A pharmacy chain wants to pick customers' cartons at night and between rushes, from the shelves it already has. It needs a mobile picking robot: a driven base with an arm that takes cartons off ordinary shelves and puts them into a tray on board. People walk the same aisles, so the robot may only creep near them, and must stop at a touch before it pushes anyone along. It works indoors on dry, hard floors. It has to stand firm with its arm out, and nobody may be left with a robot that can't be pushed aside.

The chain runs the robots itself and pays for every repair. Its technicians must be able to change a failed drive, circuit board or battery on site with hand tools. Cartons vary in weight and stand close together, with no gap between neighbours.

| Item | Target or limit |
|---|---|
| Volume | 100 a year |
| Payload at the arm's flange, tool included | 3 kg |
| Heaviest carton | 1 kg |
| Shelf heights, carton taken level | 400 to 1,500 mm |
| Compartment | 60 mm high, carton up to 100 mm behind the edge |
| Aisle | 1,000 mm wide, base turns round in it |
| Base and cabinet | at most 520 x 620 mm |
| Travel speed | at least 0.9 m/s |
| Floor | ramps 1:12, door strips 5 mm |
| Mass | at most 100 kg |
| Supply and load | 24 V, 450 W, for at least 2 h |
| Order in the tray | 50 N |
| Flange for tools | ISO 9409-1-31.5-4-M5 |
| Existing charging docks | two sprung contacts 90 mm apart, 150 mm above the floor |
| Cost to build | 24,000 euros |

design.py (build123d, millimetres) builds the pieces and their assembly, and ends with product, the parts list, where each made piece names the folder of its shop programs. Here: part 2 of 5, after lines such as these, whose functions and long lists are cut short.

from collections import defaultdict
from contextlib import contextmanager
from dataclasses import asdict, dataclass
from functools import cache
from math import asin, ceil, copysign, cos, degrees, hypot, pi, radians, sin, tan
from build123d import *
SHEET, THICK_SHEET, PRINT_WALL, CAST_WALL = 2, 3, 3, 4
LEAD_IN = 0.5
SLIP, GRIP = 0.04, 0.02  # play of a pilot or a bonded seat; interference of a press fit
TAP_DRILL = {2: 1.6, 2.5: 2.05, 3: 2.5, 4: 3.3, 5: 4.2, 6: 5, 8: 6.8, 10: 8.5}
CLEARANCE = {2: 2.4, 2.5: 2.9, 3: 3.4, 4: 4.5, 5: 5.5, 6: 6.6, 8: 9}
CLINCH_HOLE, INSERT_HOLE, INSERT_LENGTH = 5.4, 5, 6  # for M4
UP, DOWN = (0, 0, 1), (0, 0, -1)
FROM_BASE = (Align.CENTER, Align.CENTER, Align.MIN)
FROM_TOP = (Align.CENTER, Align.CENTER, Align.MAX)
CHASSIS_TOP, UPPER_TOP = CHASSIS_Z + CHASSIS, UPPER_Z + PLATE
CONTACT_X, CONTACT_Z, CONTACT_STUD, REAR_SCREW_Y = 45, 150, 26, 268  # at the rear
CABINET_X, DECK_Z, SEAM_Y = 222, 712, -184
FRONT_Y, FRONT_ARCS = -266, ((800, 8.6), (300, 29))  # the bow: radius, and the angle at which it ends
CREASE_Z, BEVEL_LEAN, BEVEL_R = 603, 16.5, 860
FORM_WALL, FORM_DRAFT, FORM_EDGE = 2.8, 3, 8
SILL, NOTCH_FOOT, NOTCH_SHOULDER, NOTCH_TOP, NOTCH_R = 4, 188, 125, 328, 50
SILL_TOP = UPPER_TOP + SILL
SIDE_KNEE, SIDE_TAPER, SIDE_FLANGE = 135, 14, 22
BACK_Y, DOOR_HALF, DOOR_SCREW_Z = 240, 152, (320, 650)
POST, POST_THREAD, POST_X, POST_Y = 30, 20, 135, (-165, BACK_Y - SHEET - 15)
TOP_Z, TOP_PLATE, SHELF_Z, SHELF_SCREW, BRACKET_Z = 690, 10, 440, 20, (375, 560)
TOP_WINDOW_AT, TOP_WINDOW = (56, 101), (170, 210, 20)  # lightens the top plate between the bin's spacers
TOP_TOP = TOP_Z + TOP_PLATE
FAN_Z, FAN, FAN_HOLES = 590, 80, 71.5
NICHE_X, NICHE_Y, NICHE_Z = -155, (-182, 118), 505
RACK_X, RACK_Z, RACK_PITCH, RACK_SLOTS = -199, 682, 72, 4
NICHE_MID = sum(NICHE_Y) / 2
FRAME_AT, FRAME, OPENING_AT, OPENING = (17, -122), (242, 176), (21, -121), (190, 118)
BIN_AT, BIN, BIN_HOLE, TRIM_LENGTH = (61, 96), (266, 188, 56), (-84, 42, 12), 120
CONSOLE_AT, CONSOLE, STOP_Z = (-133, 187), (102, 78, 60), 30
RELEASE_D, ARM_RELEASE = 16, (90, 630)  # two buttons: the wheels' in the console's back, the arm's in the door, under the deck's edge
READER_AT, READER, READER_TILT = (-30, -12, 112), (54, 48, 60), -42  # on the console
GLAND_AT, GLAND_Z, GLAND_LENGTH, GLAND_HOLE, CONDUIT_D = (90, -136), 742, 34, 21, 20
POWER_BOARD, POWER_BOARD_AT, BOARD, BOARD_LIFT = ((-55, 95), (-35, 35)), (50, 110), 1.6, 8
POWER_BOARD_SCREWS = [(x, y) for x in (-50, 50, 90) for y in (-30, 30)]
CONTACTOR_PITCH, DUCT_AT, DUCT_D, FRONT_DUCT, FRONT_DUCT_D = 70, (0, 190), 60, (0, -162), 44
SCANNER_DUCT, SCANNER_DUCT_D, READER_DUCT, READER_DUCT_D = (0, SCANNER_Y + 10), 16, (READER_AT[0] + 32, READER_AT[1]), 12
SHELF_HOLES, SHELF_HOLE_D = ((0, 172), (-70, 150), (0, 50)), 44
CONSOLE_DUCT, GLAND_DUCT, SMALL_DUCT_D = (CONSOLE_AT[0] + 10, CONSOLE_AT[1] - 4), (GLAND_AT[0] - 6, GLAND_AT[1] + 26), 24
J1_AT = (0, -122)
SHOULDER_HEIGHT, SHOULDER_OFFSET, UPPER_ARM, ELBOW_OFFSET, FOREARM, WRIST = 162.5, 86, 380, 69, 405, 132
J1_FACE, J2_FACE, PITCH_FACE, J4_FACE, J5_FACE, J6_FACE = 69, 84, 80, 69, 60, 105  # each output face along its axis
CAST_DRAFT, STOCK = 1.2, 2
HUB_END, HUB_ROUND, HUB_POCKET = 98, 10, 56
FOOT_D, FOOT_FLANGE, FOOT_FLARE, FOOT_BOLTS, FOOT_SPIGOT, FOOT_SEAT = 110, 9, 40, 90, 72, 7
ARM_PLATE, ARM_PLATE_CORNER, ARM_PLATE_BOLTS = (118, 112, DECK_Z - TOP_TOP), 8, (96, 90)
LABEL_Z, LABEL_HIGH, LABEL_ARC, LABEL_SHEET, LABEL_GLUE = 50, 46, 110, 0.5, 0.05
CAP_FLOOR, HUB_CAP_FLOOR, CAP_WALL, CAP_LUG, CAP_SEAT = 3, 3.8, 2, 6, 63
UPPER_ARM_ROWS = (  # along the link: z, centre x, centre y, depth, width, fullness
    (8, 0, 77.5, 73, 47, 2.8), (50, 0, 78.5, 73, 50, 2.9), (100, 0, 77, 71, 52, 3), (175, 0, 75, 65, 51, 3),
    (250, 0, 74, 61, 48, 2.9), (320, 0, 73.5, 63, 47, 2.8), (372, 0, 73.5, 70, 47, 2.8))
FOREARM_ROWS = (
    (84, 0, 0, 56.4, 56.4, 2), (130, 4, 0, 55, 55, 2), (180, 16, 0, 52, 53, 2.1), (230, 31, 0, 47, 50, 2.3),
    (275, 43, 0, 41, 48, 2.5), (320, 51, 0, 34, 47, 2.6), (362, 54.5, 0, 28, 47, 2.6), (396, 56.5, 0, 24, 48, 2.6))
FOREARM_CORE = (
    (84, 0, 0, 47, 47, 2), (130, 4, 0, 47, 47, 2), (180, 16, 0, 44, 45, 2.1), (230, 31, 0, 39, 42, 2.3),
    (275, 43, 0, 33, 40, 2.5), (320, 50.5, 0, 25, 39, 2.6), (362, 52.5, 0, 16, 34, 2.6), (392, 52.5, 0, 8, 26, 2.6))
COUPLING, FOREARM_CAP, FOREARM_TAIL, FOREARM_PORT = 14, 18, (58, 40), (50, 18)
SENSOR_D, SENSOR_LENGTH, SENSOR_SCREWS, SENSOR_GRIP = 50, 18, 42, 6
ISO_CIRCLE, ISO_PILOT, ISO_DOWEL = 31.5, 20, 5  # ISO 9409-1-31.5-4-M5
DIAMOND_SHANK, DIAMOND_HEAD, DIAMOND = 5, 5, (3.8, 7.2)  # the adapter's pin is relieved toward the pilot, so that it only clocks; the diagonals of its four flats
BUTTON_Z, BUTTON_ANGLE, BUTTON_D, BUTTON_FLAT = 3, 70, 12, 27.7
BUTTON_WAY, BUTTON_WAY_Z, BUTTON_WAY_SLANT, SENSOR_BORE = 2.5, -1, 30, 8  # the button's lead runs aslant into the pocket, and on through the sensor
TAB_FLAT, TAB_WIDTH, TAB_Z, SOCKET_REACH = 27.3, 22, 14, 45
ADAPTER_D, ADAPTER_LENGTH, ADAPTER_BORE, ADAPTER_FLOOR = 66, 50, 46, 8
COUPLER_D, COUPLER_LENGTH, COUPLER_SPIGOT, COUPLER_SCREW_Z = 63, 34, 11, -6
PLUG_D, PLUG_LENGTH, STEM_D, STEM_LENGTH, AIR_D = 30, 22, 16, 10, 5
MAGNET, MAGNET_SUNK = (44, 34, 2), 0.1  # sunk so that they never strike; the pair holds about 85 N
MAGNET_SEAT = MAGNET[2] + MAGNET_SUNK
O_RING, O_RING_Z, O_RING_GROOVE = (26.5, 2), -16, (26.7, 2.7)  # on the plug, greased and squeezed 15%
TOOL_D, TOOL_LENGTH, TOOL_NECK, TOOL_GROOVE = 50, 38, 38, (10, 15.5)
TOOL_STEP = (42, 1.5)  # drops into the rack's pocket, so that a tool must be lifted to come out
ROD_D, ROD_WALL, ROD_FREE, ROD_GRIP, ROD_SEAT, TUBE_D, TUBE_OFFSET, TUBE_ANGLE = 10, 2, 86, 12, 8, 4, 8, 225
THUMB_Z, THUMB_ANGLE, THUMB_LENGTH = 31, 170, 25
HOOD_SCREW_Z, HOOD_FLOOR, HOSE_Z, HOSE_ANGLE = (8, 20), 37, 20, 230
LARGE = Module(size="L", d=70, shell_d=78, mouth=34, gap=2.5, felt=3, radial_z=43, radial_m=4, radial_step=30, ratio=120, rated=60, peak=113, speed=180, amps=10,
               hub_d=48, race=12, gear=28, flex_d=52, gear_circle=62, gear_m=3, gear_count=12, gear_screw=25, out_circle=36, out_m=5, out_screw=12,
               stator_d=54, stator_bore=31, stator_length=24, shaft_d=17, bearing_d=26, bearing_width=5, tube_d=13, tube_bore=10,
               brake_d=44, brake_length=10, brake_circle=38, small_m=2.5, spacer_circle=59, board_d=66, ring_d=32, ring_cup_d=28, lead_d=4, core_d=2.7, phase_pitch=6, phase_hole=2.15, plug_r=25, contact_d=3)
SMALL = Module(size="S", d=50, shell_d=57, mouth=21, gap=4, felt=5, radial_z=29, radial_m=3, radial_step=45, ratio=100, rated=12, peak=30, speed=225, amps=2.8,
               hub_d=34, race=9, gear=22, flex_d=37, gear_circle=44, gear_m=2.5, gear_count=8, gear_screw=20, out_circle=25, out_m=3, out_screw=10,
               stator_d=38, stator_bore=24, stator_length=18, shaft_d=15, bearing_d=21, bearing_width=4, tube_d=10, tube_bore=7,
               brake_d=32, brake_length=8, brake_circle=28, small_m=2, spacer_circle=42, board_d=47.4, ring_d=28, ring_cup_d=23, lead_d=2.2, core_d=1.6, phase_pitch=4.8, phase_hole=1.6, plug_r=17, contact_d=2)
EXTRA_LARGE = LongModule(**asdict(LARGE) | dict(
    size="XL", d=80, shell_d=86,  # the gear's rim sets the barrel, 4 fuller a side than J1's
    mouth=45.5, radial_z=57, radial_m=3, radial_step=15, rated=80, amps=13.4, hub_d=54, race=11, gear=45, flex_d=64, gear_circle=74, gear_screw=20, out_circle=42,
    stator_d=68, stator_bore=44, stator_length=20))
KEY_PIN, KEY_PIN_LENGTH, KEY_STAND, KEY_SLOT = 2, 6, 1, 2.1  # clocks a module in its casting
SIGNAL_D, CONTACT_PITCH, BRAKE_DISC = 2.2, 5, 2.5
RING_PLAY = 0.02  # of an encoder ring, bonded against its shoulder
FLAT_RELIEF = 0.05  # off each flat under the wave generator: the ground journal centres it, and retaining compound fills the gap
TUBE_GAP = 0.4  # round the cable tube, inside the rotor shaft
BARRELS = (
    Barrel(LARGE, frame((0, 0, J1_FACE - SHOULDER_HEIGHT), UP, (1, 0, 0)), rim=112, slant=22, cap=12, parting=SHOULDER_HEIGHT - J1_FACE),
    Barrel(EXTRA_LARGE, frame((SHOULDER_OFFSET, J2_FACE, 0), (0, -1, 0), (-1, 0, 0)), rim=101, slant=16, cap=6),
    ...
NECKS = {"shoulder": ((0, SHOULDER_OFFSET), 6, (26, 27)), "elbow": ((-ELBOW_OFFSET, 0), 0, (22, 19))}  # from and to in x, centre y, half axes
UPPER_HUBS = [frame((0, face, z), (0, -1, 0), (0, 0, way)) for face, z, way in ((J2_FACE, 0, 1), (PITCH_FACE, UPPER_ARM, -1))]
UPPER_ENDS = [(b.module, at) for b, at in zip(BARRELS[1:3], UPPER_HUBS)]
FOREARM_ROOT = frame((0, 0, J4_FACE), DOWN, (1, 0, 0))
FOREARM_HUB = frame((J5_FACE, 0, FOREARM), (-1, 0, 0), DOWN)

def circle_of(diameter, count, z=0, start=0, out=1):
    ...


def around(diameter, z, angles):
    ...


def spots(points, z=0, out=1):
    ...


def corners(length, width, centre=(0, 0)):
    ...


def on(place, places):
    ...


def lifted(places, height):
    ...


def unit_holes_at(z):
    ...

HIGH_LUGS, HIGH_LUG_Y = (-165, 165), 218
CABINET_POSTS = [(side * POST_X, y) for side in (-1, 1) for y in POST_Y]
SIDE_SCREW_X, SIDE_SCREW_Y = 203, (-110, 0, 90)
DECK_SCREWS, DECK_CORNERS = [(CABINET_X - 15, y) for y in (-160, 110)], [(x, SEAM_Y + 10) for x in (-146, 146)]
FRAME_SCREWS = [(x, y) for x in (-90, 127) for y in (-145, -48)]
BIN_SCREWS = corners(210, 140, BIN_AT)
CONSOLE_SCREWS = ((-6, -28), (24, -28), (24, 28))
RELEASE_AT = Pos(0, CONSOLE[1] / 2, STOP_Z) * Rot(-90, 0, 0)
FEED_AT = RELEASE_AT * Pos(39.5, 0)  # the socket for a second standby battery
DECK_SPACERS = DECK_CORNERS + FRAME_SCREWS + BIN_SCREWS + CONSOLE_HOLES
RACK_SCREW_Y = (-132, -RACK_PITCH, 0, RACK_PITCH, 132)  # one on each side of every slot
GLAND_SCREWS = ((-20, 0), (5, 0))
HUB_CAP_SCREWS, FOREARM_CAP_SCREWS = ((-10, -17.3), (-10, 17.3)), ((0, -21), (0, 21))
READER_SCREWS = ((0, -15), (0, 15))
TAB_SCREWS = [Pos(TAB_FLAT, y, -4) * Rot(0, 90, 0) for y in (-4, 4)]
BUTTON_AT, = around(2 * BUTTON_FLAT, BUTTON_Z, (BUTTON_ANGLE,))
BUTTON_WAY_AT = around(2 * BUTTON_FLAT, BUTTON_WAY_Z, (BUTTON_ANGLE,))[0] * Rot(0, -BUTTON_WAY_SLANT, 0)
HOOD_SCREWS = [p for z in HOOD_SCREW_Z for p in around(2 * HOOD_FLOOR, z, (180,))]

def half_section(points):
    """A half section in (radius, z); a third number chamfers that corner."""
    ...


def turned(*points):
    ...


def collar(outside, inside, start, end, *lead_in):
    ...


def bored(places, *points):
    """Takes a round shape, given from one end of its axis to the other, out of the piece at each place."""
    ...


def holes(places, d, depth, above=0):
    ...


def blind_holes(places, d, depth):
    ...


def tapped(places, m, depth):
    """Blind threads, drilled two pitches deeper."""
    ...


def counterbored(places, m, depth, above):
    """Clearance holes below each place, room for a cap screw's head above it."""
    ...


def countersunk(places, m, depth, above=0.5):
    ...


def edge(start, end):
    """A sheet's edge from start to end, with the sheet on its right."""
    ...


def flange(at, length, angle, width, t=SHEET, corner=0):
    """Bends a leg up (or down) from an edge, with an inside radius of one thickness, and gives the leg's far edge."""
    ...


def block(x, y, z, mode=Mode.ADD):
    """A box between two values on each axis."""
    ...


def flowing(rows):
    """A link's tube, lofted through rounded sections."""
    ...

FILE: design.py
def make_charging_contact():
    with BuildPart() as contact:
        turned((0, 3), (15, 3, 1), (15, 0), (2.3, 0), (2.3, -2), (3, -2), (3, -CONTACT_STUD, 0.7), (0, -CONTACT_STUD))
    return contact.part


# ---------------------------------------------------------------- cabinet: frame


def post_section():
    with BuildSketch() as section:
        RectangleRounded(POST, POST, 2)
        Circle(TAP_DRILL[8] / 2, mode=Mode.SUBTRACT)
        half = ((15, 4), (12.8, 4), (12.8, 7.5), (10, 7.5), (6, 3.5))  # slot 8
        with PolarLocations(0, 4):
            Polygon(*half, *[(x, -y) for x, y in reversed(half)], align=None, mode=Mode.SUBTRACT)
    return section.sketch


def make_cabinet_post():
    length = TOP_Z - UPPER_TOP
    with BuildPart() as post:
        extrude(post_section(), length)
        holes(spots([(0, 0)], length) + spots([(0, 0)], 0, -1), 8, POST_THREAD)
    return post.part


def make_shelf():
    half, (front, rear) = POST_X + POST / 2, (POST_Y[0] + POST / 2, POST_Y[1] - POST / 2)
    first, last = front + 2 * THICK_SHEET, rear - 2 * THICK_SHEET
    with BuildPart() as shelf:
        block((-half, half), (first, last), (0, THICK_SHEET))
        flange(edge((half, first), (-half, first)), 2 * half, 90, SHELF_SCREW + 4, THICK_SHEET, 4)
        flange(edge((-half, last), (half, last)), 2 * half, 90, SHELF_SCREW + 4, THICK_SHEET, 4)
        holes([Pos(side * POST_X, y, SHELF_SCREW) * Rot(90, 0, 0) for side in (-1, 1) for y in (front, rear)], CLEARANCE[5], THICK_SHEET, THICK_SHEET)
        holes(spots(SHELF_HOLES, THICK_SHEET), SHELF_HOLE_D, THICK_SHEET)
        holes(spots(unit_holes_at(SHELF_Z + THICK_SHEET), THICK_SHEET), CLINCH_HOLE, THICK_SHEET)
        holes(spots(power_board_holes(POWER_BOARD_AT), THICK_SHEET), 3, THICK_SHEET)
    return shelf.part


def make_top_plate():
    left, right, front, rear = NICHE_X + SHEET, 185, POST_Y[0] - POST / 2, POST_Y[1] + POST / 2
    with BuildPart() as plate:
        with BuildSketch():
            with Locations(((left + right) / 2, (front + rear) / 2)):
                RectangleRounded(right - left, rear - front, 4)
            with Locations(TOP_WINDOW_AT):
                RectangleRounded(*TOP_WINDOW, mode=Mode.SUBTRACT)
        extrude(amount=TOP_PLATE)
        holes(spots([J1_AT], TOP_PLATE), DUCT_D, TOP_PLATE)
        holes(spots([CONSOLE_DUCT, GLAND_DUCT], TOP_PLATE), SMALL_DUCT_D, TOP_PLATE)
        holes(spots(CABINET_POSTS, TOP_PLATE), CLEARANCE[8], TOP_PLATE)
        holes(spots(corners(*ARM_PLATE_BOLTS, J1_AT), TOP_PLATE), 6, TOP_PLATE)
        holes(spots(DECK_SPACERS + [(GLAND_AT[0] + x, GLAND_AT[1] + y) for x, y in GLAND_SCREWS], TOP_PLATE), 4, TOP_PLATE)
        tapped([Pos(left, NICHE_MID + y, TOP_PLATE / 2) * Rot(0, -90, 0) for y in RACK_SCREW_Y], 4, 10)
    return plate.part


def make_arm_plate():
    length, width, thick = ARM_PLATE
    with BuildPart() as plate:
        with BuildSketch():
            RectangleRounded(length, width, ARM_PLATE_CORNER)
        extrude(amount=thick)
        bored([Pos(0, 0, thick)], (FOOT_SPIGOT / 2 + LEAD_IN, 0), (FOOT_SPIGOT / 2, -LEAD_IN), (FOOT_SPIGOT / 2, -thick))
        counterbored(spots(corners(*ARM_PLATE_BOLTS), thick - 6.5), 6, thick, 7)
        holes(circle_of(FOOT_BOLTS, 4, thick, 45), 5, thick)
        holes(circle_of(FOOT_BOLTS, 1, thick, 90), 5 - GRIP, thick)
    return plate.part


def power_board_holes(centre=(0, 0)):
    return [(centre[0] + x, centre[1] + y) for x, y in POWER_BOARD_SCREWS]


def make_power_board():
    with BuildPart() as board:
        block(*POWER_BOARD, (0, BOARD))
        holes(spots(power_board_holes(), BOARD), 3.2, BOARD)
    return board.part


# ---------------------------------------------------------------- cabinet: skin


def bow(inset, back):
    """The cabinet's bowed front in plan, so far inside its skin, from its nose back to y = back."""
    (first_r, first_end), (second_r, second_end) = FRONT_ARCS
    first = Vector(0, FRONT_Y + first_r)
    second = first + Vector(0, -(first_r - second_r)).rotate(Axis.Z, first_end)
    side = lambda y: CABINET_X - inset + (y - SEAM_Y) * tan(radians(FORM_DRAFT))
    with BuildSketch() as plan:
        with BuildLine():
            CenterArc(first, first_r - inset, -90 - first_end, 2 * first_end)
            ends = [CenterArc((way * second.X, second.Y), second_r - inset, -90 + way * first_end, way * (second_end + 3 - first_end)) @ 1 for way in (-1, 1)]
            Polyline(ends[0], (ends[0].X, back), (ends[1].X, back), ends[1])
        make_face()
        Polygon(*[(way * side(y), y) for way, y in ((-1, back), (-1, -300), (1, -300), (1, back))], align=None, mode=Mode.INTERSECT)
    return plan.sketch


@cache
def front_body(inset, low=SILL_TOP - 10, back=SEAM_Y + 10):
    """The cabinet's front as a solid, so far inside its skin: bowed, and leaning back above the crease."""
    roof = Plane(Pos(0, SEAM_Y, DECK_Z - inset) * Rot(FORM_DRAFT, 0, 0))
    with BuildPart() as body:
        extrude(Pos(0, 0, low) * bow(inset, back), DECK_Z + 10 - low, dir=UP)
        with Locations(Pos(0, FRONT_Y, CREASE_Z + 2) * Rot(-BEVEL_LEAN, 0, 0) * Pos(0, BEVEL_R, 0)):
            Cylinder(BEVEL_R - inset, 1200, mode=Mode.INTERSECT)
        split(bisect_by=roof, keep=Keep.BOTTOM)
        curved = body.faces().filter_by(GeomType.CYLINDER)
        bevel = max(curved, key=lambda face: face.center().Z)
        fillet([e for e in bevel.edges() if any(e in face.edges() for face in curved if face != bevel)], 25 - inset)
        flats = [face for face in body.faces().filter_by(GeomType.PLANE) if face.center().Z > low + 1 and face.center().Y < back - 1]
        fillet([e for e in {e for face in flats for e in face.edges()} if e.center().Z > low + 1 and e.center().Y < back - 1], FORM_EDGE - inset)
    return body.part


def notch_outline():
    run = (NOTCH_FOOT - NOTCH_SHOULDER) / (NOTCH_TOP - SILL_TOP)
    with BuildSketch(Plane.XZ.offset(-SEAM_Y)) as notch:
        foot = (NOTCH_FOOT + 12 * run, SILL_TOP - 12)
        Polygon((-foot[0], foot[1]), foot, (NOTCH_SHOULDER, NOTCH_TOP), (-NOTCH_SHOULDER, NOTCH_TOP), align=None)
        fillet(notch.vertices().group_by(Axis.Y)[-1], NOTCH_R)
    return notch.sketch


def make_front_cover():
    with BuildPart() as cover:
        add(front_body(0))
        add(front_body(FORM_WALL, SILL_TOP - 20, SEAM_Y + 20), mode=Mode.SUBTRACT)
        block((-300, 300), (-300, SEAM_Y - 0.5), (SILL_TOP + 0.5, DECK_Z + 10), Mode.INTERSECT)
        extrude(notch_outline(), 100, dir=(0, -1, 0), mode=Mode.SUBTRACT)
    return cover.part


def make_grille():
    low, high = SILL_TOP + 0.5, NOTCH_TOP + 14
    with BuildPart() as grille:
        with BuildSketch(Plane.XY.offset(low)):
            add(bow(FORM_WALL + 0.1, SEAM_Y))
            add(bow(FORM_WALL + 0.1 + PRINT_WALL, SEAM_Y + 1), mode=Mode.SUBTRACT)
            Rectangle(2 * NOTCH_FOOT + 2, 600, mode=Mode.INTERSECT)
        extrude(amount=high - low, dir=UP)
        with BuildSketch(Plane.XZ.offset(-SEAM_Y)):
            for row in range(4):
                outer = 160 - 13 * row
                with Locations((0, low + 10 + 11 * row)):
                    SlotOverall(96, 4)
                    with GridLocations(outer + 54, 0, 2, 1):
                        SlotOverall(outer - 54, 4)
        extrude(amount=100, mode=Mode.SUBTRACT)
    return grille.part


def make_sill():
    with BuildPart() as sill:
        with BuildSketch() as flat:
            add(bow(-0.5, SEAM_Y - 0.5))
            fillet([v for v in flat.vertices() if abs(v.X) > CABINET_X - 5 and v.Y < SEAM_Y - 5], FORM_EDGE)
            add(bow(13, SEAM_Y), mode=Mode.SUBTRACT)
            with Locations(*[(x, -HIGH_LUG_Y - 6) for x in HIGH_LUGS]):
                RectangleRounded(20, 28, 5)
        extrude(amount=SILL, dir=UP)
        holes(spots([(x, -HIGH_LUG_Y) for x in HIGH_LUGS], SILL), CLEARANCE[4], SILL)
    return sill.part


def make_cover_bracket():
    inner = POST_X - POST / 2
    with BuildPart() as bracket:
        with BuildSketch():
            Polygon((inner, POST_Y[0] + 12), (inner - 4, POST_Y[0] + 12), (inner - 4, -235), (inner - 30, -254), (inner - 30, -280), (inner, -280), align=None)
            add(bow(FORM_WALL + 0.1, 0), mode=Mode.INTERSECT)
        extrude(amount=15, both=True)
        holes([Pos(inner, POST_Y[0]) * Rot(0, 90, 0)], CLEARANCE[5], 4)
    return bracket.part


def side_cover():
    """A left side cover, x along the robot, y up and z inward: a foot flange, a tapered rear and a return behind the post."""
    low, high, knee = UPPER_TOP + 2 * SHEET, DECK_Z - 3 * SHEET, SIDE_KNEE - 0.5
    taper = (BACK_Y - SIDE_KNEE) / cos(radians(SIDE_TAPER)) - 0.5 - 2 * SHEET * tan(radians(45 - SIDE_TAPER / 2))
    block((SEAM_Y, knee - 10), (low, high), (0, SHEET))
    block((knee - 10, knee), (low + 3, high - 3), (0, SHEET))
    flange(edge((knee - 10, low), (SEAM_Y, low)), knee - 10 - SEAM_Y, 90, SIDE_FLANGE, corner=3)
    rear = flange(edge((knee, high - 3), (knee, low + 3)), high - low - 6, SIDE_TAPER, taper)
    flange(rear, high - low - 6, 90 - SIDE_TAPER, 70, corner=3)
    holes([Pos(y, UPPER_TOP, CABINET_X - SIDE_SCREW_X) * Rot(90, 0, 0) for y in SIDE_SCREW_Y], CLEARANCE[4], SHEET)
    holes([Pos(BACK_Y, z, CABINET_X - POST_X) * Rot(0, 90, 0) for z in DOOR_SCREW_Z], CLEARANCE[6], SHEET + 1, 1)
    return knee - 10, high


def make_left_cover():
    with BuildPart() as cover:
        end, high = side_cover()
        block((SEAM_Y, end), (high, DECK_Z - SHEET - 0.5), (0, SHEET))
        with BuildSketch() as notch:
            Polygon((SEAM_Y - 1, NICHE_Z), (NICHE_Y[1], NICHE_Z), (NICHE_Y[1], DECK_Z), (SEAM_Y - 1, DECK_Z), align=None)
            fillet(notch.vertices().group_by(Axis.X)[-1].sort_by(Axis.Y)[0], 20)
        extrude(amount=SHEET, mode=Mode.SUBTRACT)
    return cover.part


def make_right_cover():
    with BuildPart() as cover:
        end, high = side_cover()
        flange(edge((SEAM_Y, high), (end, high)), end - SEAM_Y, 90, SIDE_FLANGE, corner=3)
        holes([Pos(y, DECK_Z - SHEET, CABINET_X - x) * Rot(-90, 0, 0) for x, y in DECK_SCREWS], CLINCH_HOLE, SHEET)
        holes([Pos(y, DECK_Z - SHEET, CABINET_X - SIDE_SCREW_X) * Rot(-90, 0, 0) for y in SIDE_SCREW_Y], 9, SHEET)  # for the driver, under the deck
        mirror(about=Plane.XY, mode=Mode.REPLACE)
    return cover.part


def make_door():  # x across and y up
    with BuildPart() as door:
        with BuildSketch():
            with Locations((0, (UPPER_TOP + DECK_Z) / 2)):
                RectangleRounded(2 * DOOR_HALF, DECK_Z - UPPER_TOP - 6, 5)
            for row in range(-4, 5):
                with Locations((0, FAN_Z + 8 * row)):
                    SlotOverall(2 * round((38 ** 2 - (8 * row) ** 2) ** 0.5), 5, mode=Mode.SUBTRACT)
        extrude(amount=SHEET)
        holes(spots([(side * POST_X, z) for side in (-1, 1) for z in DOOR_SCREW_Z], SHEET), CLEARANCE[5], SHEET)
        holes(spots(corners(FAN_HOLES, FAN_HOLES, (0, FAN_Z)), SHEET), CLEARANCE[4], SHEET)
        holes(spots([ARM_RELEASE], SHEET), RELEASE_D + 0.3, SHEET)
    return door.part


def make_niche():  # x along the robot, y up, z toward the open side
    (front, rear), top = NICHE_Y, DECK_Z - SHEET - 0.5
    first, last, low, leg = front + SHEET, rear - SHEET, NICHE_Z + SHEET, CABINET_X + NICHE_X - 2 * SHEET - 1.5
    with BuildPart() as niche:
        block((-last, -first), (low + 1, top), (0, SHEET))
        block((-last + 1, -first - 1), (low, low + 1), (0, SHEET))
        flange(edge((-last, low + 1), (-last, top)), top - low - 1, 90, leg)
        flange(edge((-first, top), (-first, low + 1)), top - low - 5, 90, leg)
        flange(edge((-first - 1, low), (-last + 1, low)), last - first - 2, 90, leg)
        holes(spots([(-NICHE_MID - y, TOP_Z + TOP_PLATE / 2) for y in RACK_SCREW_Y], SHEET), CLEARANCE[4], SHEET)
    return niche.part


def rack_slots():
    return [RACK_PITCH * (k - (RACK_SLOTS - 1) / 2) for k in range(RACK_SLOTS)]


def make_tool_rack():
    half, tips, root = (NICHE_Y[1] - NICHE_Y[0]) / 2 - 3, -18, NICHE_X - RACK_X - 2 * THICK_SHEET
    rise = TOP_Z + TOP_PLATE / 2 - RACK_Z + THICK_SHEET
    with BuildPart() as rack:
        with BuildSketch() as flat:
            Polygon((tips, -half), (root, -half), (root, half), (tips, half), align=None)
            with Locations(*[(0, y) for y in rack_slots()]):
                Circle(TOOL_STEP[0] / 2 + 0.5, mode=Mode.SUBTRACT)
                Rectangle(-2 * tips, TOOL_NECK + 1, align=(Align.MAX, Align.CENTER), mode=Mode.SUBTRACT)
            chamfer(flat.vertices().group_by(Axis.X)[0], 3)
        extrude(amount=THICK_SHEET)
        flange(edge((root, half), (root, -half)), 2 * half, 90, rise + 1, THICK_SHEET, 3)
        holes([Pos(NICHE_X - RACK_X, y, rise) * Rot(0, 90, 0) for y in RACK_SCREW_Y], CLEARANCE[4], THICK_SHEET)
    return rack.part


def make_deck():
    back = BACK_Y + SHEET
    tail = CABINET_X - (back - SIDE_KNEE) * tan(radians(SIDE_TAPER))
    with BuildPart() as deck:
        with BuildSketch() as flat:
            Polygon((NICHE_X, SEAM_Y), (CABINET_X, SEAM_Y), (CABINET_X, SIDE_KNEE), (tail, back), (-tail, back), (-CABINET_X, SIDE_KNEE),
                    (-CABINET_X, NICHE_Y[1]), (NICHE_X, NICHE_Y[1]), align=None)
            fillet(flat.vertices().group_by(Axis.Y)[-1], 5)
            with Locations((OPENING_AT[0], OPENING_AT[1] - 20)):
                RectangleRounded(OPENING[0] + 2, OPENING[1] + 42, 12, mode=Mode.SUBTRACT)
        extrude(amount=SHEET)
        holes(spots(DECK_SPACERS + DECK_SCREWS, SHEET), CLEARANCE[4], SHEET)
        holes(spots([CONSOLE_DUCT], SHEET), SMALL_DUCT_D, SHEET)
    return deck.part


def make_deck_frame():
    with BuildPart() as trim:
        with BuildSketch():
            with Locations(FRAME_AT):
                RectangleRounded(*FRAME, 14)
            with Locations(OPENING_AT):
                RectangleRounded(*OPENING, 12, mode=Mode.SUBTRACT)
        extrude(amount=THICK_SHEET)
        holes(spots(FRAME_SCREWS, THICK_SHEET), CLEARANCE[4], THICK_SHEET)
    return trim.part


def make_bin():
    length, width, height = BIN
    x, y = length / 2 - 2 * SHEET, width / 2 - 2 * SHEET
    with BuildPart() as tray:
        Box(2 * x, 2 * y - 2, SHEET, align=FROM_BASE)
        Box(2 * x - 2, 2 * y, SHEET, align=FROM_BASE)
        for way in (-1, 1):
            flange(edge((way * x, way * (y - 1)), (way * x, -way * (y - 1))), 2 * y - 2, 90, height - 2 * SHEET, corner=2)
            flange(edge((-way * (x - 1), way * y), (way * (x - 1), way * y)), 2 * x - 2, 90, height - 2 * SHEET, corner=2)
        holes(spots([(px - BIN_AT[0], py - BIN_AT[1]) for px, py in BIN_SCREWS], SHEET), CLEARANCE[4], SHEET)
        holes([Pos(BIN_HOLE[0], -width / 2, BIN_HOLE[1]) * Rot(90, 0, 0)], BIN_HOLE[2], SHEET)
    return tray.part

def make_console():
    length, width, height = CONSOLE
    x, y, z = READER_AT
    face = lambda inset, low: [(inset - length / 2, low), (length / 2 - inset, low), (length / 2 - inset, height - 20 - inset / 2), (length / 2 - 20 - inset / 2, height - inset), (inset - length / 2, height - inset)]
    with BuildPart() as console:
        with BuildSketch(Plane.XZ):
            Polygon(*face(0, 0), align=None)
        extrude(amount=width / 2, both=True)
        fillet([e for e in console.edges() if e.center().Z > 1], 2.5)
        with BuildSketch(Plane.XZ):
            Polygon(*face(PRINT_WALL, 0), align=None)
        extrude(amount=width / 2 - PRINT_WALL, both=True, mode=Mode.SUBTRACT)
        with BuildSketch(Plane.XZ.offset(-y - READER[1] / 2)) as ear:
            Polygon((-length / 2 + 3, height - 1), (x + 10, height - 1), (x + 10, z - 20), (x + 4, z + 22), (-length / 2 + 3, z + 22), align=None)
            with Locations(Pos(x, z) * Rot(0, 0, -READER_TILT)):
                RectangleRounded(22, 50, 8)
        extrude(amount=-6)
        for left in (-length / 2 + 3, x + 4):  # gussets behind the reader's ear
            with BuildSketch(Plane.YZ.offset(left)):
                Polygon((y + READER[1] / 2 + 5, height - 1), (width / 2 - 2, height - 1), (y + READER[1] / 2 + 5, z - 17), align=None)
            extrude(amount=4)
        with Locations(*CONSOLE_SCREWS):
            Cylinder(7, height - 1, align=FROM_BASE)
        counterbored(spots(CONSOLE_SCREWS, 6), 4, 6, height)
        holes([Pos(-length / 2, 0, STOP_Z) * Rot(0, -90, 0)], 22.3, PRINT_WALL)  # IEC 60947-5-1 panel hole
        holes([RELEASE_AT], RELEASE_D + 0.3, PRINT_WALL)
        holes([FEED_AT], 8.2, PRINT_WALL)
        holes(spots([READER_DUCT], height), READER_DUCT_D, PRINT_WALL)
        holes([Pos(READER_AT) * Rot(0, READER_TILT, 0) * Pos(a, READER[1] / 2 + 6, b) * Rot(-90, 0, 0) for a, b in READER_SCREWS], CLEARANCE[4], 6)
    return console.part


def make_conduit_bracket():
    left, right, front, rise, t = -30, 16, -20, GLAND_Z - TOP_TOP, THICK_SHEET
    with BuildPart() as bracket:
        block((left, right), (front, 9), (0, t))
        upright = flange(edge((right, front), (left, front)), right - left, 90, rise - 4 * t, t)
        flange(upright, right - left, 90, 16 - front, t, 4)
        holes(spots(GLAND_SCREWS, t), CLEARANCE[4], t)
        holes(spots([(0, 0)], rise), GLAND_HOLE, t)
        holes(spots(GLAND_SCREWS[:1], rise), 9, t)
        with BuildSketch(Plane.XZ.offset(-front)) as windows:
            with Locations(Pos(left + 12, 19) * Rot(0, 0, 90), Pos(left + 23, 23) * Rot(0, 0, -90), Pos(left + 34, 19) * Rot(0, 0, 90)):
                RegularPolygon(6, 3)
            fillet(windows.vertices(), 0.5)
        extrude(amount=2 * t, mode=Mode.SUBTRACT)
    return bracket.part


# ---------------------------------------------------------------- joint modules


def gear_screws(m, z):
    return circle_of(m.gear_circle, m.gear_count, z, 180 / m.gear_count, -1)


def output_screws(m, z):
    return circle_of(m.out_circle, 6, z, 30, -1)


def output_dowel(m, z):
    return circle_of(m.out_circle, 1, z, 180, -1)


def spacer_places(m, z):
    return circle_of(m.spacer_circle, 3, z, 60)


def plate_screws(m, z):
    return circle_of(m.plate_circle, 3, z, 60)


def brake_screws(m, z):
    return circle_of(m.brake_circle, 3, z, 60)


def key_place(m):
    return around(m.d, m.key_z, (0,))


def make_motor_housing(m):
    outside, stator, seat, lip, spigot = (m.d - SLIP) / 2, m.stator_d / 2, m.bearing_seat / 2, m.bearing_d / 2 - 1, (m.flex_d - SLIP) / 2
    nose_z, wall_end, wall = m.front_bearing - 1, m.front_bearing + m.bearing_width, (m.d - m.stator_d) / 2
    with BuildPart() as housing:
        turned((lip, nose_z), (m.boss_d / 2, nose_z, 0.3), (m.boss_d / 2, m.gear - 1), (spigot, m.gear - 1, 0.3), (spigot, m.gear), (outside, m.gear, LEAD_IN), (outside, m.case_end, 0.3),
               (stator, m.case_end, 0.3), (stator, m.stator), (stator - 1.5, m.stator), (stator - 1.5, wall_end), (seat, wall_end, 0.3), (seat, m.front_bearing), (lip, m.front_bearing))
        tapped(gear_screws(m, m.gear), m.gear_m, 6)
        tapped(plate_screws(m, m.case_end), m.small_m, m.plate_screw - 0.5)
        holes(around(m.d, m.radial_z, m.radial_angles), m.radial_m, wall + 1)
        holes(key_place(m), KEY_PIN - GRIP, wall + 1)
    return housing.part


def make_bearing_plate(m):
    spigot, seat, lip, seat_end = (m.stator_d - SLIP) / 2, m.bearing_seat / 2, m.bearing_d / 2 - 1, m.rear_bearing + m.bearing_width + 0.2  # the front bearing locates the shaft
    face = m.stator_end + 1  # clear of the windings
    with BuildPart() as plate:
        turned((seat, face, 0.3), (spigot, face, 0.3), (spigot, m.case_end), (m.plate_d / 2, m.case_end), (m.plate_d / 2, m.plate_end, 0.3),
               (lip, m.plate_end), (lip, seat_end), (seat, seat_end))
        holes(plate_screws(m, m.plate_end), m.small_m + 0.2, 7)
        if m is EXTRA_LARGE:
            holes(spacer_places(m, m.plate_end), m.small_m, 7)
        holes(brake_screws(m, m.plate_end), m.small_m, 7)
        holes(spots([(0, m.lead_r)], m.plate_end), m.lead_d + 0.1, 7)
    return plate.part


def shaft_flats(m):
    """Distance from the axis, from and to: the wave generator slides on against the end of the first pair, and the brake disc floats on the second."""
    return (m.flats / 2 - FLAT_RELIEF, m.shaft, m.wave_end), (m.flats / 2, m.plate_end + 1, m.ring - m.ring_hub)


def make_rotor_shaft(m):
    journal, seat, bore = m.journal / 2, (m.rotor_bore - SLIP) / 2, m.tube_d / 2 + TUBE_GAP
    first, shoulder, ring = m.front_bearing + m.bearing_width, m.ring - m.ring_hub, (m.motor_ring_bore - RING_PLAY) / 2
    with BuildPart() as shaft:
        turned((bore, m.shaft), (journal, m.shaft, 0.4), (journal, first), (seat, first), (seat, first + 1), (seat + 1, first + 1), (seat + 1, m.stator + 3), (seat, m.stator + 3),
               (seat, m.rear_bearing, 0.3), (journal, m.rear_bearing), (journal, shoulder, 0.2), (ring, shoulder), (ring, m.ring, 0.3), (bore, m.ring))
        for flat, *span in shaft_flats(m):
            for side in (-1, 1):
                block((side * flat, side * m.shaft_d), (-m.shaft_d, m.shaft_d), span, Mode.SUBTRACT)
    return shaft.part


def flatted_bore(m, start, end, play):
    with BuildSketch(Plane.XY.offset(start)) as bore:
        Circle((m.journal + play) / 2)
        Rectangle(m.flats + play, 2 * m.shaft_d, mode=Mode.INTERSECT)
    extrude(bore.sketch, end - start, mode=Mode.SUBTRACT)


def make_cable_tube(m):
    tube, bore, seat, ring = m.tube_d / 2, m.tube_bore / 2, (m.tube_d + 2 - SLIP) / 2, (m.output_ring_bore - RING_PLAY) / 2
    with BuildPart() as part:
        turned((bore, 0.2, LEAD_IN), (tube + 2, 0.2), (tube + 2, 1.5), (seat, 1.5), (seat, m.race - 1, 0.3), (tube, m.race - 1),
               (tube, m.tube_shoulder, 0.1), (ring, m.tube_shoulder), (ring, m.tube_end, 0.3), (bore, m.tube_end, 0.3))
    return part.part


def make_driver_board(m):
    with BuildPart() as board:
        collar(m.board_d, m.output_ring_bore + 1, 0, BOARD)
        holes(spacer_places(m, BOARD), m.small_m + 0.2, BOARD)
        holes(spots([(m.phase_pitch * k, m.lead_r) for k in (-1, 0, 1)], BOARD), m.phase_hole, BOARD)  # the motor's three cores
    return board.part


def make_bearing_outer_race(m):
    with BuildPart() as race:
        collar(m.d - 0.1, m.hub_d + 0.4, m.pilot + 1, m.race)
        counterbored(gear_screws(m, m.gear_seat), m.gear_m, m.race, m.race)
    return race.part


def make_long_outer_race(m):  # runs on over the flexspline's cup to a flange, and is fluted for the screws
    race, room, nose, rim = m.hub_d / 2 + 0.2, m.flex_d / 2 + 0.5, m.gear_circle / 2, (m.d - 0.1) / 2
    with BuildPart() as part:
        turned((race, m.pilot + 1), (nose, m.pilot + 1, LEAD_IN), (nose, m.gear_seat), (rim, m.gear_seat), (rim, m.spline), (room, m.spline), (room, m.race), (race, m.race))
        counterbored(gear_screws(m, m.gear_seat), m.gear_m, m.spline - m.gear_seat, m.gear_seat)
    return part.part


def make_bearing_inner_race(m):
    bore = m.tube_d / 2 + 1
    with BuildPart() as race:
        turned((bore + 1.2, 0), ((m.hub_d - SLIP) / 2, 0, LEAD_IN), ((m.hub_d - SLIP) / 2, m.race), (bore, m.race), (bore, 1.5, 0.3), (bore + 1.2, 1.5))
        holes(output_screws(m, 0), m.out_m, m.out_screw - m.wall + 1.5)
        holes(output_dowel(m, 0), m.out_m + GRIP, m.dowel_stand + 1)
    return race.part


def make_circular_spline(m):
    with BuildPart() as spline:
        collar(m.spline_d, m.flex_d, m.spline, m.gear, 0.3)
        holes(gear_screws(m, m.spline), CLEARANCE[m.gear_m], m.gear)
    return spline.part


def make_flexspline(m):
    bore, boss, cup = m.tube_d / 2 + 1.5, m.hub_d / 2 - 3, m.flex_d / 2 - 0.2
    with BuildPart() as spline:
        turned((bore, m.race), (boss, m.race), (boss, m.race + 0.4), (cup, m.race + 0.4), (cup, m.gear - 1.5), (cup - 0.6, m.gear - 1.5), (cup - 0.6, m.race + 1), (bore, m.race + 1))
    return spline.part


def make_ring(outside, inside, start, end, *lead_in):
    with BuildPart() as ring:
        collar(outside, inside, start, end, *lead_in)
    return ring.part


def make_wave_generator(m):
    rim, room, hub, end = m.flex_d / 2 - 1, m.boss_d / 2 + 0.5, m.shaft_d / 2 + 3, m.gear - 1.5
    with BuildPart() as wave:
        turned((0, m.wave), (hub, m.wave), (hub, m.wave_end - 3), (rim, m.wave_end - 3, 0.3), (rim, end, 0.3), (room, end), (room, m.wave_end), (0, m.wave_end))
        flatted_bore(m, m.wave, m.wave_end, SLIP)
        bored([Pos()], (m.seal_d / 2 + 0.3, m.wave), (m.seal_d / 2, m.wave + 0.3), (m.seal_d / 2, m.wave + m.seal_width))
    return wave.part


def make_shaft_seal(m):  # keeps the gear's grease out of the rotor shaft; its lip points at the grease and presses on the cable tube
    outside, lip, back = m.seal_d / 2 + GRIP, m.tube_d / 2 - 0.15, m.seal_width
    with BuildPart() as seal:
        turned((outside, 0), (outside, back, 0.3), (lip + 0.8, back), (lip, 0.6), (lip + 0.6, 0.3), (lip + 1.4, back - 1), (outside - 1, back - 1), (outside - 1, 0))
    return seal.part


def make_stator(m):
    return make_ring(m.stator_d - SLIP, m.stator_bore, m.stator, m.stator_end, 0.3)


def make_rotor(m):
    return make_ring(m.stator_bore - 0.8, m.rotor_bore, m.stator + 3, m.stator_end - 3, 0.3)


def make_ball_bearing_inner(m):
    return make_ring(m.shaft_d + 0.32 * (m.bearing_d - m.shaft_d), m.shaft_d, 0, m.bearing_width, 0.3)


def make_ball_bearing_outer(m):
    return make_ring(m.bearing_d, m.shaft_d + 3.4, 0, m.bearing_width, 0.3)


def make_brake(m):  # steel counter plate, the disc's room, then armature, springs and coil
    bore, pocket, end = m.shaft_d / 2 + 1, m.brake_circle / 2 - 2, m.plate_end + m.brake_length
    counter, armature = m.plate_end + m.counter_plate, m.disc + BRAKE_DISC + 0.1
    with BuildPart() as brake:
        turned((bore, m.plate_end), (m.brake_d / 2, m.plate_end), (m.brake_d / 2, end), (bore, end), (bore, armature), (pocket, armature), (pocket, counter), (bore, counter))
        holes(brake_screws(m, end), m.small_m + 0.2, m.brake_length)
    return brake.part


def make_brake_disc(m):
    with BuildPart() as disc:
        turned((0, m.disc), (m.brake_circle / 2 - 2.3, m.disc), (m.brake_circle / 2 - 2.3, m.disc + BRAKE_DISC), (0, m.disc + BRAKE_DISC))
        flatted_bore(m, m.disc, m.disc + BRAKE_DISC, 2 * SLIP)
    return disc.part


def make_motor_encoder(m):  # its hub stands on the rotor shaft's shoulder; short poles and a steel cup keep its field from the output's sensor
    bore, hub, rim, start, end = m.motor_ring_bore / 2, m.shaft_d / 2 + 0.5, m.ring_d / 2, m.ring - m.ring_hub, m.ring + m.ring_length
    cup, band, floor = m.ring_cup_d / 2, end - m.ring_band, m.ring + m.ring_wall
    with BuildPart() as ring:
        turned((bore, start, 0.15), (hub, start), (hub, m.ring), (cup, m.ring), (cup, band), (rim, band), (rim, end), (cup - m.ring_wall, end), (cup - m.ring_wall, floor), (bore, floor))
    return ring.part


def make_output_encoder(m):  # its hub stands on the cable tube's shoulder
    bore, rim, start, end = m.output_ring_bore / 2, m.output_ring_d / 2, m.tube_shoulder, m.ring + m.ring_length
    magnet = end - m.output_ring_high
    with BuildPart() as ring:
        turned((bore, start, 0.1), (bore + 1, start), (bore + 1, magnet), (rim, magnet), (rim, end), (bore + 1, end), (bore + 1, end + 0.5), (bore, end + 0.5))
    return ring.part


def make_seam_seal(m):  # free; it sticks to the casting's mouth, at J2 to the circular spline, and the next link squeezes it by a fifth
    return make_ring(m.shell_d - 0.6, m.d + 0.2, 0, m.felt)


# ---------------------------------------------------------------- arm: links and caps


def gear_cup(m, places, mouth=True):
    """What a link has round a module's output: a cup over the gear, a pilot, six screws, a dowel and the cable's way."""
    cup, hub = m.cup_d / 2, m.hub_d / 2
    rim = [(cup + LEAD_IN, m.cup + 6), (cup + LEAD_IN, m.cup), (cup, m.cup - LEAD_IN), (cup, m.pilot)] if mouth else []
    bored(places, *rim, (hub + 0.3, m.pilot), (hub, m.pilot - 0.3), (hub, 0), (m.way_d / 2, 0), (m.way_d / 2, -m.wall - 1))
    for place in places:
        holes(on(place, output_screws(m, -m.wall)), CLEARANCE[m.out_m], m.wall + 0.1, 0.1)
        holes(on(place, output_dowel(m, -m.wall)), m.out_m - GRIP, m.wall + 0.1, 0.1)


def barrel_radius(b, z):
    r = b.module.shell_d / 2
    return r + (b.parting - b.module.mouth - abs(z - b.parting)) * tan(radians(CAST_DRAFT)) if b.parting else r


def barrel_skin(b, end=None, swell=0):
    """A barrel's outside, with stock at both ends."""
    stations = (b.module.mouth - 10, *([b.parting] if b.parting else []), end or b.rim + 30)
    with BuildPart() as skin:
        with BuildSketch(Plane.XZ) as section:
            Polygon((0, stations[0]), *[(barrel_radius(b, z) + swell, z) for z in stations], (0, stations[-1]), align=None)
            if b.parting:
                fillet(section.vertices().sort_by(Axis.X)[-1], 100)
        revolve(axis=Axis.Z)
    return b.at * Rot(0, 0, 180 if b.parting else 0) * skin.part


def barrel_room(b, end=None, swell=0):
    """A barrel's inside as cast, run out at both ends; two lugs stand in it for the cap's screws."""
    m, end = b.module, end or b.rim + 50
    seat, bay, rear = m.d / 2 - STOCK, m.bay_d / 2 - STOCK, m.room_d / 2 + swell
    with BuildPart() as room:
        turned((0, m.mouth - 30), (seat, m.mouth - 30), (seat, m.case_end - 3), (bay, m.case_end - 1), (bay, m.bay_end - 3), (rear, m.bay_end - 1), (rear, end), (0, end))
        if b.cap:
            with BuildSketch(Plane(b.at.inverse() * b.rim_at).offset(-CAP_LUG)):
                with Locations(*[(0, side * (b.lug_y + 6)) for side in (-1, 1)]):
                    SlotOverall(21, 10, rotation=90)
            extrude(amount=CAP_LUG + 3 * STOCK, mode=Mode.SUBTRACT)
    return b.at * room.part


def neck(name, inset):
    (start, end), y, (across, high) = NECKS[name]
    with BuildPart() as bridge:
        with BuildSketch(Plane.YZ.offset(start)):
            with Locations((y, 0)):
                Ellipse(across - inset, high - inset)
        extrude(amount=end - start)
    return bridge.part


@cache
def twin_skin(name, first):
    """Two crossed barrels and the neck between them."""
    with BuildPart() as skin:
        add([barrel_skin(b) for b in BARRELS[first:first + 2]])
        add(neck(name, 0))
        if name == "shoulder":
            fillet([e for e in skin.edges() if e.geom_type == GeomType.BSPLINE], 3)
    return skin.part


def twin_room(name, first):
    with BuildPart() as room:
        add([barrel_room(b) for b in BARRELS[first:first + 2]])
        add(neck(name, CAST_WALL + 1))
    return room.part


def end_faces(b):
    """The planes of a barrel's machined ends, each with z pointing off the casting."""
    return [b.at * Pos(0, 0, b.module.mouth) * Rot(180, 0, 0), *([b.rim_at] if b.cap else [])]


def beyond(b, face):
    """What lies past one of those planes, within the barrel's own outline."""
    with BuildPart() as waste:
        with Locations(b.at * Pos(0, 0, b.module.mouth - 40)):
            Cylinder(b.module.shell_d / 2 + 3, 220, align=FROM_BASE)
        split(bisect_by=Plane(face))
    return waste.part


def machine_barrel(b, faces):
    """Faces the ends, bores the module's seat and the bay behind it, and drills for its screws and the cap's."""
    m = b.module
    for face in faces:
        add(beyond(b, face), mode=Mode.SUBTRACT)
    bored([b.at], (m.d / 2 + LEAD_IN, m.mouth), (m.d / 2, m.mouth + LEAD_IN), (m.d / 2, m.case_end), (m.bay_d / 2, m.case_end), (m.bay_d / 2, m.bay_end))
    with BuildSketch(Plane(b.module_at).offset(m.mouth)) as slot:  # for the module's key pin
        with Locations((m.d / 2, 0)):
            SlotCenterToCenter(2 * KEY_STAND, KEY_SLOT)
    extrude(slot.sketch, key_slot_depth(m), mode=Mode.SUBTRACT)
    countersunk(on(b.at, radial_screws(b)), m.radial_m, 6, 1)
    if b.cap:
        holes(on(b.rim_at, cap_screws(b, 0)), 2.5, CAP_LUG + 1)


def key_slot_depth(m):
    return m.key_z - m.mouth + KEY_PIN


def radial_screws(b):
    return around(2 * barrel_radius(b, b.module.radial_z) - 0.6, b.module.radial_z, b.module.radial_angles)


def cap_screws(b, z):
    return spots([(0, -b.lug_y), (0, b.lug_y)], z)


def twin_housing(name, first):
    with BuildPart() as housing:
        add(twin_skin(name, first))
        add(twin_room(name, first), mode=Mode.SUBTRACT)
        for b in BARRELS[first:first + 2]:
            machine_barrel(b, end_faces(b))
    return housing.part


def make_shoulder():
    return twin_housing("shoulder", 0)


def make_elbow():
    return twin_housing("elbow", 2)


def wrist_skin():
    with BuildPart() as skin:
        add(barrel_skin(BARRELS[4], swell=0.5))
        split(bisect_by=Plane(BARRELS[4].rim_at), keep=Keep.BOTTOM)
        add(barrel_skin(BARRELS[5], J6_FACE))
    return skin.part


def wrist_room():
    with BuildPart() as room:
        add(barrel_room(BARRELS[4], swell=0.3))
        add(barrel_room(BARRELS[5], J6_FACE - 30))
        with BuildSketch():  # J6's plugs stand in this passage, and are reached from J5's open rear
            with Locations((-3.5, 0)):
                RectangleRounded(31, 28, 4)
        extrude(amount=31)
    return room.part


def make_wrist():
    with BuildPart() as housing:
        add(wrist_skin())
        add(wrist_room(), mode=Mode.SUBTRACT)
        holes([BARRELS[4].rim_at], CAP_SEAT, 0, 20)  # the cap's seat runs into the last barrel
        for b in BARRELS[4:]:
            machine_barrel(b, end_faces(b)[:1])
    return housing.part


def hub(m, places, end, edge_round, stock):
    with BuildPart() as barrel:
        turned((0, end), (m.shell_d / 2, end), (m.shell_d / 2, m.cup + stock), (0, m.cup + stock))
        if edge_round:
            fillet(barrel.edges().filter_by(GeomType.CIRCLE).sort_by(Axis.Z)[0], edge_round)
    with Locations(*places):
        add(barrel.part)


@cache
def upper_arm_skin(stock=0):
    with BuildPart() as skin:
        add(flowing(UPPER_ARM_ROWS))
        for m, at in UPPER_ENDS:
            hub(m, [at], PITCH_FACE - HUB_END, HUB_ROUND, stock)
    return skin.part


@cache
def upper_arm_room():
    """The inside as cast: the tube opens into both cups, and over the end walls into the pockets under the caps."""
    with BuildPart() as room:
        add(flowing([(*row[:3], row[3] - 2 * CAST_WALL, row[4] - 2 * CAST_WALL, row[5]) for row in UPPER_ARM_ROWS]))
        for m, at in UPPER_ENDS:
            holes([at * Pos(0, 0, m.pilot + STOCK)], m.cup_d + 2, m.pilot + m.wall + 2 * STOCK - 1)
            with Locations(at * Pos(0, 0, m.pilot + STOCK)):
                Cylinder(m.cup_d / 2 - STOCK, m.cup + 20, align=FROM_BASE)
            with Locations(at * Pos(0, 0, -m.wall - STOCK + 0.4)):
                Cylinder(HUB_POCKET / 2 - STOCK, 36, align=FROM_TOP)
    return room.part


def make_upper_arm():
    m, end = LARGE, PITCH_FACE - HUB_END  # both hubs have the same end wall, pocket and cap
    with BuildPart() as link:
        add(upper_arm_skin())
        add(upper_arm_room(), mode=Mode.SUBTRACT)
        for module, at in UPPER_ENDS:
            gear_cup(module, [at])
        bored(UPPER_HUBS, (HUB_POCKET / 2, -m.wall), (HUB_POCKET / 2, end - 1))
        holes([place * p for place in UPPER_HUBS for p in spots(HUB_CAP_SCREWS, -m.wall, -1)], 2.5, m.wall + m.pilot + 0.1)
    return link.part


def forearm_pad(inset):
    """The teardrop under the forearm's end, in the hub's frame."""
    tail, tail_d = FOREARM_TAIL
    big, small = SMALL.shell_d / 2 - inset, tail_d / 2 - inset
    lean = degrees(asin((big - small) / tail))
    with BuildSketch() as outline:
        with BuildLine():
            head, foot = CenterArc((0, 0), big, 90 - lean, 180 + 2 * lean), CenterArc((tail, 0), small, -90 + lean, 180 - 2 * lean)
            Line(head @ 1, foot @ 0)
            Line(foot @ 1, head @ 0)
        make_face()
    return outline.sketch


@cache
def forearm_skin(stock=0):
    m = SMALL
    with BuildPart() as skin:
        add(flowing(FOREARM_ROWS))
        hub(m, [FOREARM_ROOT], -COUPLING - 5, 0, stock)
        hub(m, [FOREARM_HUB], 3, 0, stock)
        extrude(FOREARM_HUB * Pos(0, 0, -m.wall - stock) * forearm_pad(0), m.wall + stock + 3, dir=Plane(FOREARM_HUB).z_dir)
    return skin.part


@cache
def forearm_room():
    m = SMALL
    with BuildPart() as room:
        add(flowing(FOREARM_CORE))
        with Locations(FOREARM_ROOT * Pos(0, 0, -COUPLING - 3), FOREARM_HUB * Pos(0, 0, m.pilot + 1)):
            Cylinder(m.cup_d / 2 - STOCK + 0.4, 62, align=FROM_BASE)
    return room.part


def coupling_screws(diameter):
    return around(diameter, -COUPLING + 5, range(0, 360, 60))


def make_forearm():
    m, (port_at, port_d) = SMALL, FOREARM_PORT
    with BuildPart() as link:
        add(forearm_skin())
        add(forearm_room(), mode=Mode.SUBTRACT)
        bored([FOREARM_ROOT], (m.cup_d / 2 + LEAD_IN, m.cup), (m.cup_d / 2, m.cup - LEAD_IN), (m.cup_d / 2, -COUPLING))
        countersunk(on(FOREARM_ROOT, coupling_screws(m.shell_d - 0.6)), 3, 5, 1)
        with Locations(FOREARM_HUB * Pos(0, 0, -m.wall)):
            Box(260, 80, 20, align=FROM_TOP, mode=Mode.SUBTRACT)
        with Locations(FOREARM_HUB * Pos(0, 0, m.cup)):
            Cylinder(m.shell_d / 2 + 2.5, 10, align=FROM_BASE, mode=Mode.SUBTRACT)
        gear_cup(m, [FOREARM_HUB])
        holes(on(FOREARM_HUB, spots([(port_at, 0)], -m.wall, -1)), port_d, 12)
        holes(on(FOREARM_HUB, spots(FOREARM_CAP_SCREWS, -m.wall, -1)), 2.5, m.wall + m.pilot + 0.1)
    return link.part


def make_forearm_coupling():
    m = SMALL
    with BuildPart() as coupling:
        turned((0, m.pilot), ((m.cup_d - SLIP) / 2, m.pilot, 0.3), ((m.cup_d - SLIP) / 2, -COUPLING, LEAD_IN), (17, -COUPLING), (17, -m.wall), (0, -m.wall))
        gear_cup(m, [Pos()], mouth=False)
        holes(coupling_screws(m.cup_d), 3, 10)
    return coupling.part


def make_foot():
    m, r = LARGE, LARGE.shell_d / 2
    at, room = Pos(0, 0, J1_FACE), FOOT_SPIGOT / 2 - 3
    with BuildPart() as foot:
        with BuildSketch(Plane.XZ):
            with BuildLine():
                spigot = (FOOT_SPIGOT - SLIP) / 2
                Polyline((r, FOOT_FLARE), (r, J1_FACE + m.cup), (0, J1_FACE + m.cup), (0, J1_FACE - m.wall), (room, J1_FACE - m.wall), (room, -3), (spigot - LEAD_IN, -3), (spigot, -3 + LEAD_IN),
                         (spigot, 0), (FOOT_D / 2, 0), (FOOT_D / 2, FOOT_FLANGE))
                TangentArc((r, FOOT_FLARE), (FOOT_D / 2, FOOT_FLANGE), tangent=(0, -1))
            make_face()
        revolve(axis=Axis.Z)
        gear_cup(m, [at])
        holes(circle_of(FOOT_BOLTS, 4, FOOT_SEAT, 45), 10, 0, FOOT_FLARE)
        holes(circle_of(FOOT_BOLTS, 4, FOOT_SEAT, 45), CLEARANCE[5], FOOT_SEAT)
        blind_holes(circle_of(FOOT_BOLTS, 1, 0, 90, -1), 5 + GRIP, 7)
    return foot.part


def make_rating_plate():
    r = LARGE.shell_d / 2 + LABEL_GLUE
    with BuildPart() as plate:
        revolve(half_section([(r, 0), (r + LABEL_SHEET, 0), (r + LABEL_SHEET, LABEL_HIGH), (r, LABEL_HIGH)]), Axis.Z, LABEL_ARC)
    return plate.part


def dome(outline, height, screws):
    """A cap on an outline(inset), with a sunk pillar for each screw."""
    for inset, mode in ((0, Mode.ADD), (CAP_WALL, Mode.SUBTRACT)):
        with BuildPart() as form:
            extrude(outline(inset), height - inset, dir=UP)
            fillet(form.edges().group_by(Axis.Z)[-1], min(height - 1.5, 13) - inset)
        add(form.part, mode=mode)
        skin = form.part if not inset else skin
    with BuildPart() as pillars:
        with Locations(*lifted(screws, -CAP_FLOOR)):
            Cylinder(3.9, height, align=FROM_BASE)
        add(skin, mode=Mode.INTERSECT)
    add(pillars.part)
    counterbored(screws, 2.5, CAP_FLOOR, height)


def barrel_cap(b):
    def outline(inset):
        with BuildSketch() as rim:
            Ellipse((b.module.shell_d / 2 + 0.3) / cos(radians(b.slant)) - inset, b.module.shell_d / 2 + 0.3 - inset)
        return rim.sketch

    with BuildPart() as cap:
        dome(outline, b.cap, cap_screws(b, CAP_FLOOR))
    return cap.part


def make_shoulder_cap():
    return barrel_cap(BARRELS[0])


def make_wide_barrel_cap():
    return barrel_cap(BARRELS[1])


def make_barrel_cap():
    return barrel_cap(BARRELS[2])


def make_wrist_cap():
    return barrel_cap(BARRELS[4])


def make_forearm_cap():
    with BuildPart() as cap:
        dome(forearm_pad, FOREARM_CAP, spots(FOREARM_CAP_SCREWS, CAP_FLOOR))
    return cap.part


def make_hub_cap():  # stands on the hub's end wall
    r, top = HUB_POCKET / 2 - 0.4, HUB_END - PITCH_FACE - LARGE.wall
    with BuildPart() as cap:
        turned((0, top + 1.5), (r, top + 1.5, 1.2), (r, top - 2.5), (r - CAP_WALL, top - 2.5), (r - CAP_WALL, top - 0.5), (0, top - 0.5))
        with Locations(*HUB_CAP_SCREWS):
            Cylinder(3.7, top, align=FROM_BASE)
        counterbored(spots(HUB_CAP_SCREWS, HUB_CAP_FLOOR), 2.5, HUB_CAP_FLOOR, top)
    return cap.part


def sensor_screws(z):
    return circle_of(SENSOR_SCREWS, 4, z, 22.5, -1)


def make_wrist_flange():
    m, r, end = SMALL, SMALL.shell_d / 2, J6_FACE - WRIST
    ledge = end + SENSOR_LENGTH
    with BuildPart() as part:
        turned((0, m.cup), (r, m.cup, 0.4), (r, end + 1, 0.8), (SENSOR_D / 2 + 0.1, end + 1, LEAD_IN), (SENSOR_D / 2 + 0.1, ledge), (17, ledge), (17, -m.wall), (0, -m.wall))
        gear_cup(m, [Pos()])
        holes(sensor_screws(ledge), 3, m.pilot - ledge)
        holes([BUTTON_AT], BUTTON_D + 0.5, 0, 2)
        holes([BUTTON_WAY_AT], BUTTON_WAY, 14, 2)
        block((TAB_FLAT, r), (-r, r), (end, m.cup), Mode.SUBTRACT)
        tapped(TAB_SCREWS, 3, 5.5)
    return part.part


def make_socket_tab():  # in the wrist flange's frame, turned so that it lies on z = 0
    reach = SOCKET_REACH - TAB_FLAT
    with BuildPart() as tab:
        block((-9, TAB_Z - 2 * SHEET), (-TAB_WIDTH / 2, TAB_WIDTH / 2), (0, SHEET))
        flange(edge((TAB_Z - 2 * SHEET, TAB_WIDTH / 2), (TAB_Z - 2 * SHEET, -TAB_WIDTH / 2)), TAB_WIDTH, 90, reach + 5, corner=4)
        holes(spots([(p.position.Z, p.position.Y) for p in TAB_SCREWS], SHEET), CLEARANCE[3], SHEET)
        holes([Pos(TAB_Z, 0, reach) * Rot(0, 90, 0)], 8.2, SHEET)
    return tab.part


# ---------------------------------------------------------------- tool


def coupler_screws(diameter):
    return around(diameter, COUPLER_SCREW_Z, (0, 120, 240))


def make_tool_adapter():
    r, bore, pilot = ADAPTER_D / 2, ADAPTER_BORE / 2, (ISO_PILOT - SLIP) / 2
    with BuildPart() as adapter:
        turned((6, -3), (pilot, -3, LEAD_IN), (pilot, 0), (r, 0, 1.5), (r, ADAPTER_LENGTH, 1), (bore, ADAPTER_LENGTH, LEAD_IN), (bore, ADAPTER_FLOOR), (6, ADAPTER_FLOOR))
        holes(circle_of(ISO_CIRCLE, 4, ADAPTER_FLOOR, 45), CLEARANCE[5], ADAPTER_FLOOR)
        blind_holes(circle_of(ISO_CIRCLE, 1, out=-1), ISO_DOWEL - GRIP, DIAMOND_SHANK + 0.5)  # the pin is captive between two blind holes
        countersunk(on(Pos(0, 0, ADAPTER_LENGTH), coupler_screws(ADAPTER_D - 0.8)), 4, r - bore + 1, 1)
        tapped(lifted(HOOD_SCREWS, r - HOOD_FLOOR), 4, 7.2)
        holes(around(ADAPTER_D, HOSE_Z, (HOSE_ANGLE, 0)), 6, r - bore + 1)
    return adapter.part


def magnet_seat(face, way):
    """The step that a ring magnet lies in, as points of a half section from outside in."""
    r = MAGNET[0] / 2 + 0.05
    return (r, face), (r, face + way * MAGNET_SEAT)


def make_tool_coupler():
    r, spigot, socket, end = COUPLER_D / 2, (ADAPTER_BORE - SLIP) / 2, PLUG_D / 2 + 0.05, COUPLER_LENGTH
    floor = end - PLUG_LENGTH - 0.5  # the rims meet first
    with BuildPart() as coupler:
        turned((2.5, -2), (14, -2), (14, -COUPLER_SPIGOT), (spigot, -COUPLER_SPIGOT, LEAD_IN), (spigot, 0), (r, 0, 0.8), (r, end - 12), (r - 4, end), *magnet_seat(end, -1), (socket, end - MAGNET_SEAT, 1), (socket, floor), (2.5, floor))
        holes(coupler_screws(ADAPTER_BORE), 4, 10)
    return coupler.part

def make_tool_plug():
    r, stem, bottom = PLUG_D / 2, (STEM_D + 3 * GRIP) / 2, O_RING_GROOVE[0] / 2
    near, far = O_RING_Z - O_RING_GROOVE[1] / 2, O_RING_Z + O_RING_GROOVE[1] / 2
    with BuildPart() as plug:
        turned((AIR_D / 2, -PLUG_LENGTH), (r, -PLUG_LENGTH, 2), (r, near), (bottom, near), (bottom, far), (r, far),
               (r, MAGNET_SEAT), (stem, MAGNET_SEAT), (stem, MAGNET_SEAT + STEM_LENGTH, LEAD_IN), (AIR_D / 2, MAGNET_SEAT + STEM_LENGTH))
    return plug.part


def tube_place(z, out=1):
    return circle_of(2 * TUBE_OFFSET, 1, z, TUBE_ANGLE, out)


def thumb_place(r):
    return around(2 * r, THUMB_Z, (THUMB_ANGLE,))


def make_tool_body():
    r, (first, last), chamber = TOOL_D / 2, TOOL_GROOVE, MAGNET_SEAT + STEM_LENGTH + 7.5
    step, step_end = TOOL_STEP[0] / 2, first + TOOL_STEP[1]
    with BuildPart() as body:
        turned((0, chamber), (STEM_D / 2, chamber), (STEM_D / 2, MAGNET_SEAT, 0.3), *reversed(magnet_seat(0, 1)), (r, 0, 0.8), (r, first), (step, first), (step, step_end),
               (TOOL_NECK / 2, step_end), (TOOL_NECK / 2, last), (r, last), (r, TOOL_LENGTH, 2.5), (0, TOOL_LENGTH))
        blind_holes(spots([(0, 0)], TOOL_LENGTH), ROD_D + 0.1, ROD_GRIP)
        blind_holes(tube_place(TOOL_LENGTH), TUBE_D + 0.1, TOOL_LENGTH - chamber + 4)
        holes(thumb_place(r), 4, r)
    return body.part
